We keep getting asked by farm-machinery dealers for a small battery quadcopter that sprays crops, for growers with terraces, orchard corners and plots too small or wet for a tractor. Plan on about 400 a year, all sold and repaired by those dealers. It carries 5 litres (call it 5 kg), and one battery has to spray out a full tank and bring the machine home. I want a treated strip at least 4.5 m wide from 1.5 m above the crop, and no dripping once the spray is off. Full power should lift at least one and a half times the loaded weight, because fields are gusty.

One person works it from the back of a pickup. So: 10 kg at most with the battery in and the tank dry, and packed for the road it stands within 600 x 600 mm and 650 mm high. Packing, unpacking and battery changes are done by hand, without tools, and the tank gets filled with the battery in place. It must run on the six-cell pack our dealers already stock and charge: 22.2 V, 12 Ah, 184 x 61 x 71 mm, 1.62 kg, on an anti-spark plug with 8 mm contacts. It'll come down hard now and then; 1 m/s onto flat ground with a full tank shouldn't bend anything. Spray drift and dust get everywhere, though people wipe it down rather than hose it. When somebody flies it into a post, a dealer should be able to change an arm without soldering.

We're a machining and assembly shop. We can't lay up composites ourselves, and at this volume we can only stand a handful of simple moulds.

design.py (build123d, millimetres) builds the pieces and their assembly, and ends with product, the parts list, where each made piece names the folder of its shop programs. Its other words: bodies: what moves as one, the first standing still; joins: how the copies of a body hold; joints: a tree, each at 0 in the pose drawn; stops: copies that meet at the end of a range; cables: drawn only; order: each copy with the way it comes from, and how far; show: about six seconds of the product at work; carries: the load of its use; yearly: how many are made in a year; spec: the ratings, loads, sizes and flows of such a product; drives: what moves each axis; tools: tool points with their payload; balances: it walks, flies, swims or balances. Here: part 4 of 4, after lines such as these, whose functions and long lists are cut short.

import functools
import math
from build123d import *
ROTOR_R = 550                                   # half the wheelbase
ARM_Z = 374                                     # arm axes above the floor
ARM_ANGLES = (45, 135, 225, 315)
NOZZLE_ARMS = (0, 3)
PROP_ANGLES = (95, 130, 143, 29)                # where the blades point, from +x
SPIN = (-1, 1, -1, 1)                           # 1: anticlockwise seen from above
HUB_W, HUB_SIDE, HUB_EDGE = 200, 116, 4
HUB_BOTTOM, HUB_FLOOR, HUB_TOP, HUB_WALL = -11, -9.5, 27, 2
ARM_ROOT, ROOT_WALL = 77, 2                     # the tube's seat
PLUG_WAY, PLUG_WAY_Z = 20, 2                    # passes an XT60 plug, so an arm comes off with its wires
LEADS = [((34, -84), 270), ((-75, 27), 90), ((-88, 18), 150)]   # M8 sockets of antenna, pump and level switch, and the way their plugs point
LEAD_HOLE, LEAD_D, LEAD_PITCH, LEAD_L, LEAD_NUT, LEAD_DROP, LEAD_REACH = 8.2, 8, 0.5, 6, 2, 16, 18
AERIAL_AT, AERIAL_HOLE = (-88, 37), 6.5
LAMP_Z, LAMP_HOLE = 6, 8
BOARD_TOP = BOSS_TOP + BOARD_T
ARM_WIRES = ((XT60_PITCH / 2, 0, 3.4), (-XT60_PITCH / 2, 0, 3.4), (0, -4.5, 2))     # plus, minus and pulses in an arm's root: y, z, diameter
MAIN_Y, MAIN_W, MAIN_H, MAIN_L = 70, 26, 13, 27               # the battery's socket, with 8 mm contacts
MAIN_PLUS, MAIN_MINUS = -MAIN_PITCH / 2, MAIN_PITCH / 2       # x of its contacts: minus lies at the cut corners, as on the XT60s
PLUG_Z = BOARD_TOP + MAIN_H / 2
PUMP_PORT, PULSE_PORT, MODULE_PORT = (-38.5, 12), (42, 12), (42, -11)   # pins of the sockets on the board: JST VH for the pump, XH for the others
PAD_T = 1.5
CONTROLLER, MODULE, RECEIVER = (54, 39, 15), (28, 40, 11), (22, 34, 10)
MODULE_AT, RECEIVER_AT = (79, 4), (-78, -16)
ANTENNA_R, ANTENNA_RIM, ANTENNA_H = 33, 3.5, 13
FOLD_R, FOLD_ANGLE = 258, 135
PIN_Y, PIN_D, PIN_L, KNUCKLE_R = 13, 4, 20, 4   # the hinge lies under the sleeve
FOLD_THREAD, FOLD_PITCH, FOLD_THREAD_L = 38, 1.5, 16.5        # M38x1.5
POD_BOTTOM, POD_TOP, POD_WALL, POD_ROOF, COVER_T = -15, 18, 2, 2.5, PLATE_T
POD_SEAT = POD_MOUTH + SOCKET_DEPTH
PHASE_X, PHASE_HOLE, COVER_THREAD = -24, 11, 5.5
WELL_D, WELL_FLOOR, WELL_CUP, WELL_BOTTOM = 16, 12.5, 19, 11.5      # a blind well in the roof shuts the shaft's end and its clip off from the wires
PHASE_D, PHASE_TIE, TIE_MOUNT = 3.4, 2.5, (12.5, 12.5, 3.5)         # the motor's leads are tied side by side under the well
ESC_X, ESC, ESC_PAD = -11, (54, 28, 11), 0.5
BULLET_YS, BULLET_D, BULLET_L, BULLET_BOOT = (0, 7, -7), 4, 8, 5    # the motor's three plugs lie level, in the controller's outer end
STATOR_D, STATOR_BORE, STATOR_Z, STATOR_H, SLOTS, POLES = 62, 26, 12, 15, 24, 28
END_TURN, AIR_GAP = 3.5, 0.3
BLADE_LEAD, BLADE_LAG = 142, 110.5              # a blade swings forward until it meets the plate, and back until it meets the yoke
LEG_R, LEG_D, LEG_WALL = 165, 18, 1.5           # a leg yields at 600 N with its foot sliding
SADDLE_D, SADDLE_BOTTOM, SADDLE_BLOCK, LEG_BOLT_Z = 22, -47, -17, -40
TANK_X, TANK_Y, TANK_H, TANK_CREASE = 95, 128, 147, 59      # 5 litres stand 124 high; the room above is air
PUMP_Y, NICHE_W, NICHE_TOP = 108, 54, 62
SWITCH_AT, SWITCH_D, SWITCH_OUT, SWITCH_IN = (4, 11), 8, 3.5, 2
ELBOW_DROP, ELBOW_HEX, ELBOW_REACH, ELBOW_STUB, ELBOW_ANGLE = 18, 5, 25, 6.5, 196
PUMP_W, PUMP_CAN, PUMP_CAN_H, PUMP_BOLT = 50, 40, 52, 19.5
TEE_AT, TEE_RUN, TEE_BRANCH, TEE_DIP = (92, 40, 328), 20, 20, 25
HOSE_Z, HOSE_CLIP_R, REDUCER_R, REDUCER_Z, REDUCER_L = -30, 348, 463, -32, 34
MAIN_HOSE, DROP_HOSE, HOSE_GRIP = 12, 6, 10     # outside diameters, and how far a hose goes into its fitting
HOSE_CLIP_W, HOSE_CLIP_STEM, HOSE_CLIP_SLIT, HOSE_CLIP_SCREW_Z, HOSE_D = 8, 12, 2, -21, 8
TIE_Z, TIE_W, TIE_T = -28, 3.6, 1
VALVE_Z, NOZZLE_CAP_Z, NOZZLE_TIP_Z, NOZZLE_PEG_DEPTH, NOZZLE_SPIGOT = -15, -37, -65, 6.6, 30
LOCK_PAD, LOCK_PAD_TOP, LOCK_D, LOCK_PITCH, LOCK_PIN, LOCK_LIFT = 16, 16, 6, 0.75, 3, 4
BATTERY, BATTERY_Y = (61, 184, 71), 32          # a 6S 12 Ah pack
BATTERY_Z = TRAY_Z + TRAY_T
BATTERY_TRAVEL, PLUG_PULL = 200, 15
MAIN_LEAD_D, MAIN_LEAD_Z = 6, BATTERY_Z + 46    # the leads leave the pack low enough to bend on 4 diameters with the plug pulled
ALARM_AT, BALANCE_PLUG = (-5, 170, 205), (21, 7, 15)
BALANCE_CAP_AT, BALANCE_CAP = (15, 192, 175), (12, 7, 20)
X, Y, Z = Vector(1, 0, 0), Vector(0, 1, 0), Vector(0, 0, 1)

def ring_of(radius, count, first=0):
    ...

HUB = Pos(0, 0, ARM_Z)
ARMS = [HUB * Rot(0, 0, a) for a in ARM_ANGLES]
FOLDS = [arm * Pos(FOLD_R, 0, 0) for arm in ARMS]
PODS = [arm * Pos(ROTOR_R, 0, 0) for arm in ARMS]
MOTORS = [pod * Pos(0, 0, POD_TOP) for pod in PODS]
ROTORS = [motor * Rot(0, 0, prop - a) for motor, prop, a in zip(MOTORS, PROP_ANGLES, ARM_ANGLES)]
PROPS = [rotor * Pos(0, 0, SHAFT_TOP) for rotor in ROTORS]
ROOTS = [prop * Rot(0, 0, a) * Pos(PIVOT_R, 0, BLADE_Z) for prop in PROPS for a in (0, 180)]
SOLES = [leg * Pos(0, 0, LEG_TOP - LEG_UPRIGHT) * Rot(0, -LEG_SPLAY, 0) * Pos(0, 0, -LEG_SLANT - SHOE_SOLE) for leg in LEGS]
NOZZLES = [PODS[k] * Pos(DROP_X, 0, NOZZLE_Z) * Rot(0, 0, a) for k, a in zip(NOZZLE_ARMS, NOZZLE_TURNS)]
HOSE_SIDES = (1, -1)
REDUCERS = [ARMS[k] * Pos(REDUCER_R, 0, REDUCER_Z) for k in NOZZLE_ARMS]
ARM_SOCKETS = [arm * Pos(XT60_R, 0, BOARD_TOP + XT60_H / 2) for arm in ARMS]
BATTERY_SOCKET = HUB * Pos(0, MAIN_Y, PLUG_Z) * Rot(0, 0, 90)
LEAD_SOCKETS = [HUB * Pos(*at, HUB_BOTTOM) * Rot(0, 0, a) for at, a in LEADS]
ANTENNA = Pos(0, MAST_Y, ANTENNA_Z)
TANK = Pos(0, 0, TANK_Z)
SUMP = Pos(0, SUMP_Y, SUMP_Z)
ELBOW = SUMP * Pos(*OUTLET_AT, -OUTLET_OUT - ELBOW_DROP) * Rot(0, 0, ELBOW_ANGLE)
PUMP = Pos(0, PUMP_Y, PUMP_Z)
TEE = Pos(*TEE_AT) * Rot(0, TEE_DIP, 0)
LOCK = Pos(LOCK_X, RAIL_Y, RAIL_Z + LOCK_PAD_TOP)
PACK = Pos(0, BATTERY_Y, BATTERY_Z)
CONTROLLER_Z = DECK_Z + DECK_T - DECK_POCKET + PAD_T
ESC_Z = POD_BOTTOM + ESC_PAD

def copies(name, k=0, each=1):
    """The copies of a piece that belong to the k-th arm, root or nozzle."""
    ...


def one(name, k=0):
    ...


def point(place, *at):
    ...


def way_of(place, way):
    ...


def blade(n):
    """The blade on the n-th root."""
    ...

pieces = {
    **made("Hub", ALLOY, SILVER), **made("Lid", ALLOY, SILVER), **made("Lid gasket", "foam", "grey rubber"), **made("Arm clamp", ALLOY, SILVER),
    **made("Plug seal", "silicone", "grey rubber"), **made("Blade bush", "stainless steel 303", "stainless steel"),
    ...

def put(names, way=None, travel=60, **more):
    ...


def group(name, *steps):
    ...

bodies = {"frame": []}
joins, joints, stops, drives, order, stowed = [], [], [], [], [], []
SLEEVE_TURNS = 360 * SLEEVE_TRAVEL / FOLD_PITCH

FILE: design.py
for k, angle in enumerate(ARM_ANGLES):
    n, arm, rotor = k + 1, f"arm {k + 1}", f"rotor {k + 1}"
    c = lambda name, each=1: copies(name, k, each)
    o = lambda name: one(name, k)
    out, across = Vector(way_of(ARMS[k], X)), Vector(way_of(ARMS[k], Y))
    outer_rings, inner_rings = c("Bearing outer ring", 2), c("Bearing inner ring", 2)
    sprays, j = k in NOZZLE_ARMS, int(k == NOZZLE_ARMS[1])

    bodies[arm] = [*map(o, ("Fold tongue", "Outer tube", "Pod", "Phase grommet", "Lug screw", "Pod cover", "Thermal pad", "Speed controller", "Motor base",
                            "Stator core", "Stator winding", "Tie mount", "Phase tie")), *c("Tongue rivet", 2), *c("Phase plug", 3), *c("Pod peg", 2), *c("Cover screw", 4), *c("Motor screw", 4), *outer_rings]
    bodies[f"sleeve {n}"] = c("Fold sleeve")
    bodies[rotor] = [*map(o, ("Motor bell", "Rotor ring", "Magnet ring", "Motor shaft", "Bearing spacer", "Shaft shim", "Shaft clip", "Prop yoke", "Prop plate")),
                     *inner_rings, *c("Prop screw", 4), *c("Blade screw", 2), *c("Blade nut", 2), *c("Blade bush", 2), *c("Blade washer", 4), *c("Friction ring", 2)]
    joins += [[o("Arm clamp"), o("Inner tube"), "clamp"], [o("Fold fork"), o("Inner tube"), "glue"], [o("Fold tongue"), o("Outer tube"), "glue"],
              [o("Hinge pin"), o("Fold fork"), "press"], [o("Pod"), o("Outer tube"), "clamp"], *[[plug, o("Speed controller"), "press"] for plug in c("Phase plug", 3)],
              [o("Thermal pad"), o("Pod cover"), "glue"], [o("Speed controller"), o("Thermal pad"), "glue"], [o("Stator core"), o("Motor base"), "glue"],
              [o("Rotor ring"), o("Motor bell"), "glue"], [o("Magnet ring"), o("Rotor ring"), "glue"], [o("Motor shaft"), o("Motor bell"), "press"],
              *[[ring, o("Motor base"), "glue"] for ring in outer_rings], *[[ring, o("Motor shaft"), "press"] for ring in inner_rings],
              [o("Shaft clip"), o("Motor shaft"), "snap"], [o("Phase grommet"), o("Pod"), "snap"], [o("Root grommet"), "Hub-1", "snap"],
              [o("Tie mount"), o("Pod"), "glue"], [o("Phase tie"), o("Tie mount"), "tie"], [o("Arm liner"), o("Inner tube"), "glue"],
              [o("Leg strap"), o("Inner tube"), "clamp"], [o("Foot"), o("Leg"), "press"], [o("Saddle pin"), o("Leg saddle"), "press"], [o("Collar pin"), o("Tank collar"), "press"],
              [o("Tank collar"), o("Leg"), "clamp"], [o("Arm socket"), "Power board-1", "solder"], [o("Arm plug"), o("Arm socket"), "press"]]

    # To fold an arm, its sleeve is run back and both blades are laid along it
    stowed += [{f"sleeve {n}": SLEEVE_TURNS, rotor: (angle + 90 - PROP_ANGLES[k]) % 360, f"blade {2 * k + 1}": 90, f"blade {2 * k + 2}": -90}]
    # The sprung pin presses on the tongue's eye with 30 MPa: 1.2 N m of friction, 4 N at the pod, keeps a folded arm where it is put
    # The sleeve rides on the outer arm but screws onto the fork; it comes off after 11 turns and slides the rest of its travel
    joints += [{"name": f"fold {n}", "type": "hinge", "on": "frame", "moves": arm, "at": point(FOLDS[k], 0, PIN_Y, 0), "axis": [0, 0, 1],
                "range": [0, FOLD_ANGLE], "after": stowed[k], "holds_by": [o("Hinge pin"), o("Fold tongue")]},
               {"name": f"sleeve {n}", "type": "screw", "on": arm, "moves": f"sleeve {n}", "at": point(FOLDS[k]), "axis": list(out), "pitch": FOLD_PITCH,
                "range": [0, SLEEVE_TURNS], "comes_out": True, "holds_by": [o("Fold seal"), o("Fold sleeve")]},
               {"name": rotor, "type": "hinge", "on": arm, "moves": rotor, "at": point(MOTORS[k]), "axis": [0, 0, 1]}]
    stops += [{"joint": f"fold {n}", "at": end, "between": [o("Fold tongue"), o("Fold fork")]} for end in (0, FOLD_ANGLE)]
    # 330 rpm/V gives 0.029 N m/A: 35 A lasting, 52 A peak. The propeller takes 0.8 N m in loaded hover (32 N, 4100 rpm) and 1.5 at full power (60 N, 5600 rpm)
    drives += [{"joint": rotor, "by": [o("Stator core"), o("Magnet ring")], "rated": 1.0, "peak": 1.5, "speed": 33600}]
    for m in (2 * k, 2 * k + 1):
        bodies[f"blade {m + 1}"] = [blade(m)]
        joints += [{"name": f"blade {m + 1}", "type": "hinge", "on": rotor, "moves": f"blade {m + 1}", "at": point(ROOTS[m]), "axis": [0, 0, 1],
                    "range": sorted((SPIN[k] * BLADE_LEAD, -SPIN[k] * BLADE_LAG)), "holds_by": [one("Blade washer", 2 * m + 1), blade(m)]}]

    # Each bell is balanced with its ring, magnets and shaft to G6.3, by putty in its pockets, before the bearing goes on
    # The bearings are pressed by their inner rings only; a propeller's blades are paired to 0.1 g, and it is balanced whole
    order += [
        group(f"bell {n}", put(o("Motor bell")), put(o("Motor shaft"), Z), put(o("Rotor ring"), -Z), put(o("Magnet ring"), -Z),
              put([outer_rings[1], inner_rings[1]], -Z, 45), put(o("Bearing spacer"), -Z, 45)),
        group(f"motor {n}", put(o("Motor base")), put([o("Stator core"), o("Stator winding")], Z, 30), put(f"@bell {n}", Z), put([outer_rings[0], inner_rings[0]], -Z, 15),
              put(o("Shaft shim"), -Z, 10), put(o("Shaft clip"), way_of(ROTORS[k], -X), 45)),
        group(f"propeller {n}", put(o("Prop yoke")), put(c("Blade bush", 2), Z, 10), put(c("Blade washer", 4)[::2], Z, 10),
              put([blade(2 * k), blade(2 * k + 1)], Z, 30), put(c("Blade washer", 4)[1::2], Z, 10), put(c("Friction ring", 2), Z, 10), put(o("Prop plate"), Z, 15),
              put(c("Blade screw", 2), Z, 25), put(c("Blade nut", 2), -Z, 10)),
        group(f"pod {n}", put(o("Pod")), put(o("Phase grommet"), Z, 10), put(f"@motor {n}", Z, 20), put(c("Motor screw", 4), -Z, 50),
              put(o("Tie mount"), -Z, 40), put(o("Phase tie"), in_place="tied"))]
    # Beyond their tie the motor's leads are plugged in with the cover 20 mm down; as it goes up they roll into the loop in the pod's outer end
    cover = [put(o("Pod cover")), put(o("Thermal pad"), Z, 10), put(o("Speed controller"), Z, 20), put(c("Phase plug", 3), out, 15)]
    if sprays:
        d = lambda name: one(name, j)
        pegs = d("Drop set screw"), d("Drop peg")
        bodies[arm] += [*map(d, ("Hose clip", "Hose clip screw", "Reducer", "Inlet collet", "Outlet collet", "Drop hose", "Drop socket", "Hose guard", "Drop tube",
                                 "Nozzle body", "Nozzle cap", "Nozzle tip")), *copies("Drop screw", j, 2), *pegs]
        joins += [[d("Hose clip"), o("Outer tube"), "clamp"], [d("Drop tube"), d("Drop socket"), "glue"], [d("Hose guard"), d("Drop socket"), "glue"],
                  [d("Drop hose"), d("Reducer"), "press"], [d("Drop hose"), d("Nozzle body"), "press"], [d("Hose tie"), o("Leg saddle"), "tie"]]
        order += [group(f"drop {n}", put(d("Drop socket")), put(d("Hose guard"), -out, 20), put(d("Drop hose"), in_place="threaded"), put(d("Drop tube"), -Z, 150),
                        put(pegs[0], -out, 15), put([d("Nozzle body"), d("Nozzle cap"), d("Nozzle tip")], -Z, 40), put(pegs[1], way_of(NOZZLES[j], -Y), 15))]
        cover[1:1] = [put(f"@drop {n}", -Z, 20), put(copies("Drop screw", j, 2), Z, 20)]
    order += [
        group(f"cover {n}", *cover),
        group(arm, put(o("Fold fork")), put(o("Fold seal"), -out, 45), put(o("Inner tube"), -out, 45), put(o("Fork rivet"), Z, 15), put(o("Arm liner"), -out, 115),
              put(o("Fold tongue"), out, 20), put(o("Hinge pin"), Z, 35), put(o("Fold sleeve"), out, 80), put(o("Outer tube"), out, 45), put(c("Tongue rivet", 2), -Z, 15),
              *([put(d("Hose clip"), out, 170), put(d("Hose clip screw"), across, 25)] if sprays else []),
              put(f"@pod {n}", out, 45), put(c("Pod peg", 2)[0], across, 15), put(c("Pod peg", 2)[1], -across, 15), put(o("Lug screw"), across, 30),
              put(f"@cover {n}", -Z, 20), put(c("Cover screw", 4), -Z, 20)),
        group(f"leg {n}", put(o("Leg")), put(o("Tank collar"), Z, 110), put(o("Collar pin"), -across, 15), put(o("Collar screw"), across, 25), put(o("Leg saddle"), Z, 40),
              put(o("Saddle pin"), Z, 25), put(o("Leg bolt"), -across, 35), put(o("Leg nut"), across, 15), put(o("Foot"), way_of(SOLES[k], -Z), 40))]

# The pads, the lid's gasket and the plug's seal are self-adhesive, and the tank's necks are spin-welded
joins += [["Lid gasket-1", "Lid-1", "glue"], ["Plug seal-1", "Hub-1", "glue"], ["Vent valve-1", "Filler cap-1", "snap"],
          ["Cap seal-1", "Filler cap-1", "press"], ["Cap seal-2", "Sump cap-1", "press"],
          ["Battery socket-1", "Power board-1", "solder"], ["Controller pad-1", "Avionics plate-1", "glue"], ["Flight controller-1", "Controller pad-1", "glue"],
          ["Module pad-1", "Hub-1", "glue"], ["Power module-1", "Module pad-1", "glue"], ["Receiver pad-1", "Hub-1", "glue"], ["Receiver-1", "Receiver pad-1", "glue"],
          ["Status lamp-1", "Hub-1", "glue"], *[[one("Lead plug", k), one("Lead socket", k), "press"] for k in range(len(LEADS))], ["Balance plug-1", "Cell alarm-1", "press"],
          ["Mast rod-1", "Mast foot-1", "glue"], ["Mast head-1", "Mast rod-1", "glue"], *[[one("Mast pin", k), piece, "press"] for k, piece in enumerate(("Mast foot-1", "Mast foot-1", "Mast head-1"))],
          *[[name, "Tank-1", "press"] for name in copies("Insert", 0, 8)], *[[name, "Tank-1", "weld"] for name in copies("Tank neck", 0, 2)],
          *[["Suction hose-1", name, "press"] for name in ("Outlet elbow-1", "Pump body-1")], *[["Delivery hose-1", name, "press"] for name in ("Pump body-1", "Hose tee-1")],
          *[[name, piece, "tie"] for name in copies("Battery strap", 0, 2) for piece in ("Battery-1", "Battery plate-1")]]
bodies |= {"pump": ["Pump rotor-1"], "lock": ["Lock pin-1"], "plug": ["Battery plug-1"],
           "battery": ["Battery plate-1", "Battery-1", *copies("Battery strap", 0, 2), "Cell alarm-1", "Balance plug-1", "Balance cap-1"]}
released = {"battery plug": PLUG_PULL, "battery lock": LOCK_LIFT}
joints += [{"name": "pump", "type": "hinge", "on": "frame", "moves": "pump", "at": point(PUMP), "axis": [0, 0, 1]},
           {"name": "battery lock", "type": "slide", "on": "frame", "moves": "lock", "at": point(LOCK), "axis": [0, 0, 1], "range": [0, LOCK_LIFT],
            "holds_by": ["Lock pin-1", "Lock body-1"]},
           {"name": "battery slide", "type": "slide", "on": "frame", "moves": "battery", "at": point(PACK), "axis": [0, 1, 0], "range": [0, BATTERY_TRAVEL],
            "after": released, "comes_out": True, "holds_by": ["Lock pin-1", "Battery plate-1"]},
           {"name": "battery plug", "type": "slide", "on": "battery", "moves": "plug", "at": point(BATTERY_SOCKET), "axis": [0, 1, 0], "range": [0, PLUG_PULL], "loose": True}]
stops += [{"joint": "battery slide", "at": 0, "between": ["Battery plate-1", "Rail-1"]},
          *[{"joint": "battery lock", "at": end, "between": ["Lock pin-1", "Lock body-1"]} for end in (0, LOCK_LIFT)]]
# 0.035 N m/A: 2.3 A lasting, and 5.75 A, the board's limit, to start. 0.65 mL a turn at 65% efficiency takes 0.076 N m at 4.8 bar, and 0.08 where the pressure switch opens
drives += [{"joint": "pump", "by": ["Pump body-1", "Pump rotor-1"], "rated": 0.08, "peak": 0.2, "speed": 32400}]

order += [
    group("board", put("Power board-1"), put([*copies("Arm socket", 0, 4), "Battery socket-1"], Z, 15)),
    group("mast", put("Mast foot-1"), put("Mast pin-1", -Z, 15), put("Mast plate-1", -Z, 10), put("Mast screw-1", -Z, 20), put("Mast rod-1", Z, 25), put("Mast head-1", Z, 15),
          put(copies("Mast pin", 0, 3)[1:], X, 35), put(["Antenna-1", "Antenna base-1"], Z, 10), put(copies("Antenna screw", 0, 2), -Z, 15)),
    group("controller", put("Flight controller-1"), put("Controller pad-1", -Z, 10)),
    group("sump", put("Sump cap-1"), put("Cap seal-2", Z, 25), put(["Outlet elbow-1", "Elbow stud-1", "Elbow collet-1"], -Z, 25),
          put("Strainer-1", Z, 25), put("Level switch-1", -Z, 45), put("Switch nut-1", Z, 30)),
    group("filler", put("Filler cap-1"), put("Cap seal-1", -Z, 25), put("Vent valve-1", -Z, 25)),
    group("lid", put("Lid-1"), put("Lid gasket-1", -Z, 15)),
    group("pump", put(["Pump body-1", "Pump rotor-1", *copies("Pump head screw", 0, 4)]), put("Pump pad-1", Z, 65), put(copies("Pump spacer", 0, 4), Z, 65),
          put("Pump bracket-1", Z, 65), put(copies("Pump screw", 0, 4), Z, 65)),
    group("tank", put("Tank-1"), put("Tank neck-1", Z, 15), put("Tank neck-2", -Z, 15),
          put(copies("Insert", 0, 4), Z, 15), put(copies("Insert", 1, 4), -Z, 15), put("@sump", -Z, 45), put("@pump", -Z, 75), put(copies("Washer", 1, 4), -Z, 20),
          put(copies("Insert screw", 1, 4), -Z, 25), put(copies("Rail", 0, 2), Z, 20), put(copies("Washer", 0, 4), Z, 20), put(copies("Insert screw", 0, 4), Z, 25),
          put(copies("Ear spacer", 0, 4), Z, 25), put("@filler", Z, 25)),
    group("battery", put("Battery plate-1"), put("Battery-1", Z, 20), put(copies("Battery strap", 0, 2), in_place="tied")),
    put("Hub-1"), put(copies("Lead socket", 0, len(LEADS)), -Z, 15), put(copies("Lead nut", 0, len(LEADS)), Z, 45),
    put("Aerial socket-1", -Z, 15), put("Aerial nut-1", Z, 45), put("Status lamp-1", -X, 20), put("Plug seal-1", Y, 10)]
for k in range(4):
    order += [put(f"@arm {k + 1}", way_of(ARMS[k], X), 45), put(one("Root peg", k), Z, 30), put(one("Root grommet", k), path=[way_of(ARMS[k], X * -8), [0, 0, 45]]),
              put(one("Arm clamp", k), -Z, 20), put(copies("Clamp screw", k, 4), -Z, 25),
              put(f"@leg {k + 1}", -Z, 30), put(one("Leg strap", k), Z, 30), put(copies("Strap screw", k, 2), Z, 30)]
order += [
    put("@board", Z), put([*copies("Spacer", 0, 4), *copies("Board screw", 0, 2)], Z),
    *[put(one("Arm plug", k), path=[way_of(ARMS[k], X * 9), [0, 0, 50]]) for k in range(4)],
    put(["Module pad-1", "Receiver pad-1"], Z), put(["Power module-1", "Receiver-1"], Z), put("Avionics plate-1", Z, 40),
    put(copies("Board screw", 0, 6)[2:], Z, 40), put("@controller", Z, 30),
    put("@lid", Z, 20), put(copies("Lid screw", 0, 8), -Z),
    put("@mast", path=[[0, 0, -5], [0, -80, 0]]), put(copies("Mast plate screw", 0, 2), -Z, 20),
    put("@tank", -Z, 290), put(copies("Ear washer", 0, 4), -Z, 10), put(copies("Tank bolt", 0, 4), -Z, 35), put(copies("Lead plug", 0, len(LEADS)), -Z, 15),
    put("@battery", Y, BATTERY_TRAVEL), put(["Lock body-1", "Lock pin-1"], Z, 25),
    put(["Suction hose-1", "Delivery hose-1"], in_place="threaded"), put(copies("Hose tie", 0, 2), in_place="tied"),
    put(["Hose tee-1", "Branch collet-1", *copies("Tee collet", 0, 2)], way_of(TEE, -X), 14),
    *[put([one(name, j) for name in ("Reducer", "Inlet collet", "Outlet collet")], way_of(REDUCERS[j], -X), 15) for j in (0, 1)]]
for k in range(4):
    order += [put(f"@propeller {k + 1}", Z, 20), put(copies("Prop screw", k, 4), Z, 25)]
order += [put("Cell alarm-1", Y), put("Balance plug-1", Z, 10), put("Balance cap-1", Y, 20), put("Battery plug-1", Y, 30)]


# ---------------------------------------------------------------- cables
def cable(d, finish, *runs):
    """runs: (body, place, points). A point may end in the way that the cable runs there; else it leans evenly toward its neighbours."""
    stations = [(body, Vector(point(place, *p[:3])), Vector(way_of(place, p[3])) if len(p) > 3 else None) for body, place, points in runs for p in points]
    chords = [(b[1] - a[1]).normalized() for a, b in zip(stations, stations[1:])]
    ways = [way or before + after for (_, _, way), before, after in zip(stations, chords[:1] + chords, chords + chords[-1:])]
    return {"d": d, "finish": finish, "through": [[body, [round(v, 2) for v in at], [round(v, 3) for v in way.normalized()]] for (body, at, _), way in zip(stations, ways)]}


def slack_coil(x0, x1, widest, quarters, phase):
    """Loose turns inside a tube, out from its axis and back, which pay out as the arm folds."""
    def at(k):
        radius = widest * math.sin(math.pi / 6 * min(3, k, quarters - k)) ** 2
        return Vector(x0 + (x1 - x0) * k / quarters, *ring_of(radius, 1, phase + 90 * k)[0])

    return [(*at(k), (at(k + 0.01) - at(k - 0.01)).normalized()) for k in range(quarters + 1)]


def loom(k, y=0, z=0):
    """An arm's braid, or a wire in it: from the root, past pegs, rivets and knuckles, into the pod's socket."""
    inner = [*slack_coil(ARM_ROOT + 15, FOLD_R - 18, INNER_COIL_R, 8, 45), (FOLD_R - 8, 0, 0, X)]
    outer = [(FOLD_R + 8, 0, 0, X), *slack_coil(FOLD_R + 18, ROTOR_R + POD_SEAT - 18, OUTER_COIL_R, 11, 0)]
    return [(body, ARMS[k] * Pos(0, y, z), points) for body, points in (("frame", inner), (f"arm {k + 1}", outer))]


def through_arm(k, wire, finish, hub_run, terminal):
    """From the hub, through its grommet and the braid, to the speed controller."""
    y, z, d = wire
    return cable(d, finish, hub_run, ("frame", ARMS[k], [(ARM_ROOT - 1, y, PLUG_WAY_Z + z, X)]), *loom(k, 0.6 * y, 0.6 * z),
                 (f"arm {k + 1}", PODS[k], [(ESC_X - ESC[0] / 2, *terminal, X)]))


def phase_lead(k, start, plug_y):
    """Its whole length: down through the grommet, through the tie under the well, and round a loop to its plug."""
    x, y = PHASE_X + start[0], start[1]
    tied_y, tied_z = plug_y * PHASE_D / BULLET_YS[1], WELL_BOTTOM - TIE_MOUNT[2] - PHASE_D / 2
    plug_x, plug_z, r = ESC_X + ESC[0] / 2 + BULLET_BOOT, ESC_Z + ESC[2] / 2, 3 * PHASE_D
    return cable(PHASE_D, DARK, (f"arm {k + 1}", PODS[k], [
        (x, y, POD_TOP + STATOR_Z - END_TURN, -Z), (x, y, tied_z + r, -Z), (x + r, tied_y, tied_z, X), (PHASE_TIE / 2, tied_y, tied_z, X),
        (plug_x, plug_y, plug_z + 2 * r, X), (plug_x + r, plug_y, plug_z + r, -Z), (plug_x, plug_y, plug_z, -X)]))


def on_controller(side, y):
    """Where a lead enters the flight controller's front (1) or rear (-1) row of plugs."""
    return side * (CONTROLLER[0] / 2 + 3), y, CONTROLLER_Z + CONTROLLER[2] / 2


def inside_lead(k):
    """Where a lead inside the hub meets the back of its socket."""
    return "frame", LEAD_SOCKETS[k], [(0, 0, LEAD_L, -Z)]


def outside_lead(k):
    """Where a lead outside the hub leaves its plug."""
    return "frame", LEAD_SOCKETS[k], [(LEAD_REACH, 0, -LEAD_DROP, X)]


RED, DARK, WHITE, GREY = "red rubber", "black rubber", "white rubber", "grey rubber"
FLOOR, PORT_Z_ON_BOARD = Pos(), BOARD_TOP + 2.5
PHASE_WIRES = ring_of(2.3, 3)
BRAID_D, INNER_COIL_R, OUTER_COIL_R = 9, 5.5, 8.5   # each loom has 40 mm of slack, of which the fold takes 31

# Rails
#   22.2 V, 78 A in loaded hover (8 minutes) and 200 A at full power: 300 A pack, 8 AWG leads, anti-spark plug for 110 A and 300 A peak, planes of the power board for 200 A
#   22.2 V, 19 A in hover and 49 A peak to each arm: XT60 socket and 14 AWG pair to its 80 A speed controller; a braid covers them from root to pod, heat-shrunk on at both ends
#   22.2 V, 2.3 A lasting and 5.75 A peak to the pump: 6.3 A fuse in a holder, transistor, shunt, 10 A flyback diode and 10 A plug on the power board, two M8 contacts a lead, 0.5 mm2 cores
#   22.2 V, 10 mA through a 250 mA fuse of its own to the 5 V regulator of the pump's controller
#   22.2 V, 0.4 A through a 1 A fuse to the power module alone, which gives 5 V 3 A to the flight controller; that feeds receiver, antenna, lamp and level switch
# Motors and sensors
#   Four rotors: three 14 AWG phase wires with bullet plugs from the speed controller in the pod, which senses the rotor by its back voltage; pulse lead from the flight controller
#   Pump: pulse lead from the flight controller to the board's ATtiny85, which chops the pump's supply, ends each pulse at 5.75 A, and stops the pump after 2 s over 3 A
#   Gyros and barometer: inside the flight controller. Satellite receiver and compass: cable down the mast. Level switch: cable down the tank's side
#   Cells: balance lead to the alarm. The flight controller is set up over the receiver's telemetry, with the lid on
#   Mast, pump and level switch unplug under the hub, so the tank comes off, and the sump cap turns, with the hub shut
# Failsafe: on a lost signal or a low pack the flight controller stops the pump, holds its height, flies home and lands; without satellites it lands where it is
# Stop: only the transmitter's stop switch ends all pulses; pulling the battery's plug cuts every rail
cables = []
for k, angle in enumerate(ARM_ANGLES):
    front, left = (1 if v > 0 else -1 for v in ring_of(1, 1, angle)[0])
    for wire, finish, side in zip(ARM_WIRES, (RED, DARK), (1, -1)):
        cables += [through_arm(k, wire, finish, ("frame", ARM_SOCKETS[k], [(26, wire[0], 0, X)]), (4.5 * side, -6.5))]
    cables += [through_arm(k, ARM_WIRES[2], WHITE, ("frame", HUB, [(*on_controller(front, 13 * left), X * front), (43 * front, 24 * left, 20), (46 * front, 41 * left, 9)]), (0, -8)),
               cable(BRAID_D, "black fabric", *loom(k)), *[phase_lead(k, start, y) for start, y in zip(PHASE_WIRES, BULLET_YS)]]
for finish, x in ((RED, MAIN_PLUS), (DARK, MAIN_MINUS)):
    pack_end, bow = BATTERY_Y + BATTERY[1] / 2 - 1.5, (ARM_Z + PLUG_Z - MAIN_LEAD_Z) / 2
    cables += [cable(MAIN_LEAD_D, finish, ("plug", HUB, [(x, MAIN_Y + MAIN_L + 22, PLUG_Z, Y)]),
                     ("battery", FLOOR, [(x, pack_end + bow, MAIN_LEAD_Z + bow, -Z), (x, pack_end, MAIN_LEAD_Z, -Y)]))]

cables += [
    cable(4, RED, ("battery", FLOOR, [(-10, BATTERY_Y + BATTERY[1] / 2 - 1.5, BATTERY_Z + 36, Y), (-8, 155, 288), (-6, 166, 255), (*(Vector(ALARM_AT) + Z * BALANCE_PLUG[2]), -Z)])),
    cable(2, DARK, ("battery", Pos(*ALARM_AT), [(BALANCE_PLUG[0] / 2, 0, 4, X + Y)]), ("battery", Pos(*BALANCE_CAP_AT), [(-1, -4, 22), (0, 0, 0, -Z)])),
    # Pump
    cable(3.5, DARK, ("frame", HUB, [(*PUMP_PORT, PORT_Z_ON_BOARD, -X), (-55, 12.5, 2), (-67, 21, 8)]), inside_lead(1)),
    cable(3.5, DARK, outside_lead(1),
          ("frame", FLOOR, [(-84, 72, 339), (-98, 104, 320), (-100, 140, 278), (-58, 157, 222), (-12, 162, 175), (0, 152, 138), (0, PUMP_Y + PUMP_CAN / 2, 128, -Y)])),
    # Level switch
    cable(3.5, DARK, ("frame", HUB, [(*on_controller(-1, 7), -X), (-68, 12, 19), (-85, 17, 9)]), inside_lead(2)),
    cable(3.5, DARK, outside_lead(2),
          ("frame", FLOOR, [(-116, 50, 325), (-122, 90, 272), (-121, 96, 205), (-106, 80, 140), (-62, 36, 84), (-14, 2, 62)]), ("frame", SUMP, [(*SWITCH_AT, -SWITCH_OUT - 12, Z)])),
    # Antenna
    cable(3.5, DARK, ("frame", HUB, [(0, -CONTROLLER[1] / 2 - 3, CONTROLLER_Z + CONTROLLER[2] / 2, -Y), (8, -48, 21), (28, -74, 14)]), inside_lead(0)),
    cable(3.5, DARK, outside_lead(0), ("frame", FLOOR, [(36, -120, 356), (31, -127, 378), (6, -133, 407), (-14, -126, 443), (-21, -124, 480), (-30, -122, 510)]),
          ("frame", ANTENNA, [(2 - ANTENNA_R, 0, 1, Vector(1, 0, 3))])),
    # Pump pulses, lamp, receiver, its aerial, and the power module's two leads
    cable(2, WHITE, ("frame", HUB, [(*PULSE_PORT, PORT_Z_ON_BOARD, X), (51, PULSE_PORT[1], PORT_Z_ON_BOARD, X), (62, 11, 11, Z), (51, 8, 21.6, -X), (*on_controller(1, 7), -X)])),
    cable(2, DARK, ("frame", HUB, [(10 - HUB_W / 2, 0, LAMP_Z, X), (-62, 2, 18), (*on_controller(-1, 2), X)])),
    cable(2, WHITE, ("frame", HUB, [(RECEIVER_AT[0], -8, HUB_FLOOR + PAD_T + RECEIVER[2], Z), (-62, -3, 23), (*on_controller(-1, -2), X)])),
    cable(1.2, GREY, ("frame", HUB, [(RECEIVER_AT[0], RECEIVER_AT[1] + RECEIVER[1] / 2, -3, Y), (-81, 22, 5), (-86, 33, 3), (*AERIAL_AT, HUB_BOTTOM + 6, -Z)])),
    cable(1.2, GREY, ("frame", HUB, [(*AERIAL_AT, HUB_BOTTOM - 20, -Z), (-112, 40, -68), (-134, 44, -118)])),
    cable(3, RED, ("frame", HUB, [(*MODULE_PORT, PORT_Z_ON_BOARD, X), (MODULE_AT[0] - MODULE[0] / 2, MODULE_PORT[1], -1, X)])),
    cable(2.5, DARK, ("frame", HUB, [(MODULE_AT[0], MODULE_AT[1], HUB_FLOOR + PAD_T + MODULE[2], Z), (60, 2, 21), (*on_controller(1, 0), -X)]))]
for j, (k, side) in enumerate(zip(NOZZLE_ARMS, HOSE_SIDES)):
    cables += [cable(HOSE_D, "clear", ("frame", TEE, [(0, side * (TEE_RUN - HOSE_GRIP), 0, side * Y), (0, side * (TEE_RUN + 8), 0, side * Y)]),
                     ("frame", ARMS[k], [(138, side * 9, -35), (LEG_R, side * (SADDLE_D + HOSE_D) / 2, TIE_Z, X), (225, 4 + side * 10, -38)]),
                     (f"arm {k + 1}", ARMS[k], [(295, 2, -36), (HOSE_CLIP_R - 8, 0, HOSE_Z, X), (HOSE_CLIP_R + 8, 0, HOSE_Z, X)]),
                     (f"arm {k + 1}", REDUCERS[j], [(-REDUCER_L, 0, 0, X), (HOSE_GRIP - REDUCER_L / 2, 0, 0, X)]))]


def spinning(turns):
    return {**{f"rotor {k + 1}": 360 * turns * spin for k, spin in enumerate(SPIN)}, "pump": 360 * turns}


SPRAY_TURNS = 5
parked = {f"rotor {k + 1}": 360 * SPRAY_TURNS * spin + stowed[k][f"rotor {k + 1}"] for k, spin in enumerate(SPIN)}
unlocked = {name: value for arm in stowed for name, value in arm.items() if not name.startswith("rotor")}
show = [{"move": spinning(SPRAY_TURNS), "seconds": 2.6, "steady": True}, {"move": parked, "seconds": 0.3},
        {"move": released, "seconds": 0.3}, {"move": {"battery slide": BATTERY_TRAVEL}, "seconds": 0.6}, {"move": {"battery slide": 0}, "seconds": 0.5},
        {"move": {**unlocked, "battery lock": 0}, "seconds": 0.8}, {"move": {f"fold {k + 1}": FOLD_ANGLE for k in range(4)}, "seconds": 1.4}]

THRUST, PAYLOAD_KG = 60, 5                      # newtons from one rotor at full power; a full tank
SPRAY_BAR = 5                                   # two 110-01 tips pass 0.63 L/min at 1.9 bar, and 1.0 at 4.8
product = {
    "name": "Folding spray quadcopter, 5 L",
    "yearly": 400,
    "pieces": pieces, "bodies": bodies, "joins": joins, "joints": joints, "stops": stops, "drives": drives, "cables": cables, "order": order, "show": show,
    "balances": True,
    "tools": [{"on": "Tank-1", "at": point(TANK, 0, 0, TANK_H / 2), "payload_kg": PAYLOAD_KG}],
    "carries": [{"on": ["Tank-1"], "newtons": round(9.81 * PAYLOAD_KG)}],
    "spec": {"grams": 5600 + 1620,
             "volts": 22.2, "watts": 1650,
             "loads": [{"on": "Prop yoke-1", "newtons": THRUST, "way": [0, 0, 1], "at": point(PROPS[0])}],       # the four arms are alike
             "flows": [{"of": "water", "bar": SPRAY_BAR, "in": point(ELBOW, 0, 0, ELBOW_DROP + ELBOW_STUB - 2), "out": point(TEE, 0, TEE_RUN - HOSE_GRIP - 1, 0), "bore": 4},
                       *[{"of": "water", "bar": SPRAY_BAR, "in": point(reducer, HOSE_GRIP + 1 - REDUCER_L / 2, 0, 0), "out": point(nozzle, 0, 0, NOZZLE_TIP_Z + 8), "bore": 2.5}
                         for reducer, nozzle in zip(REDUCERS, NOZZLES)]]},
}
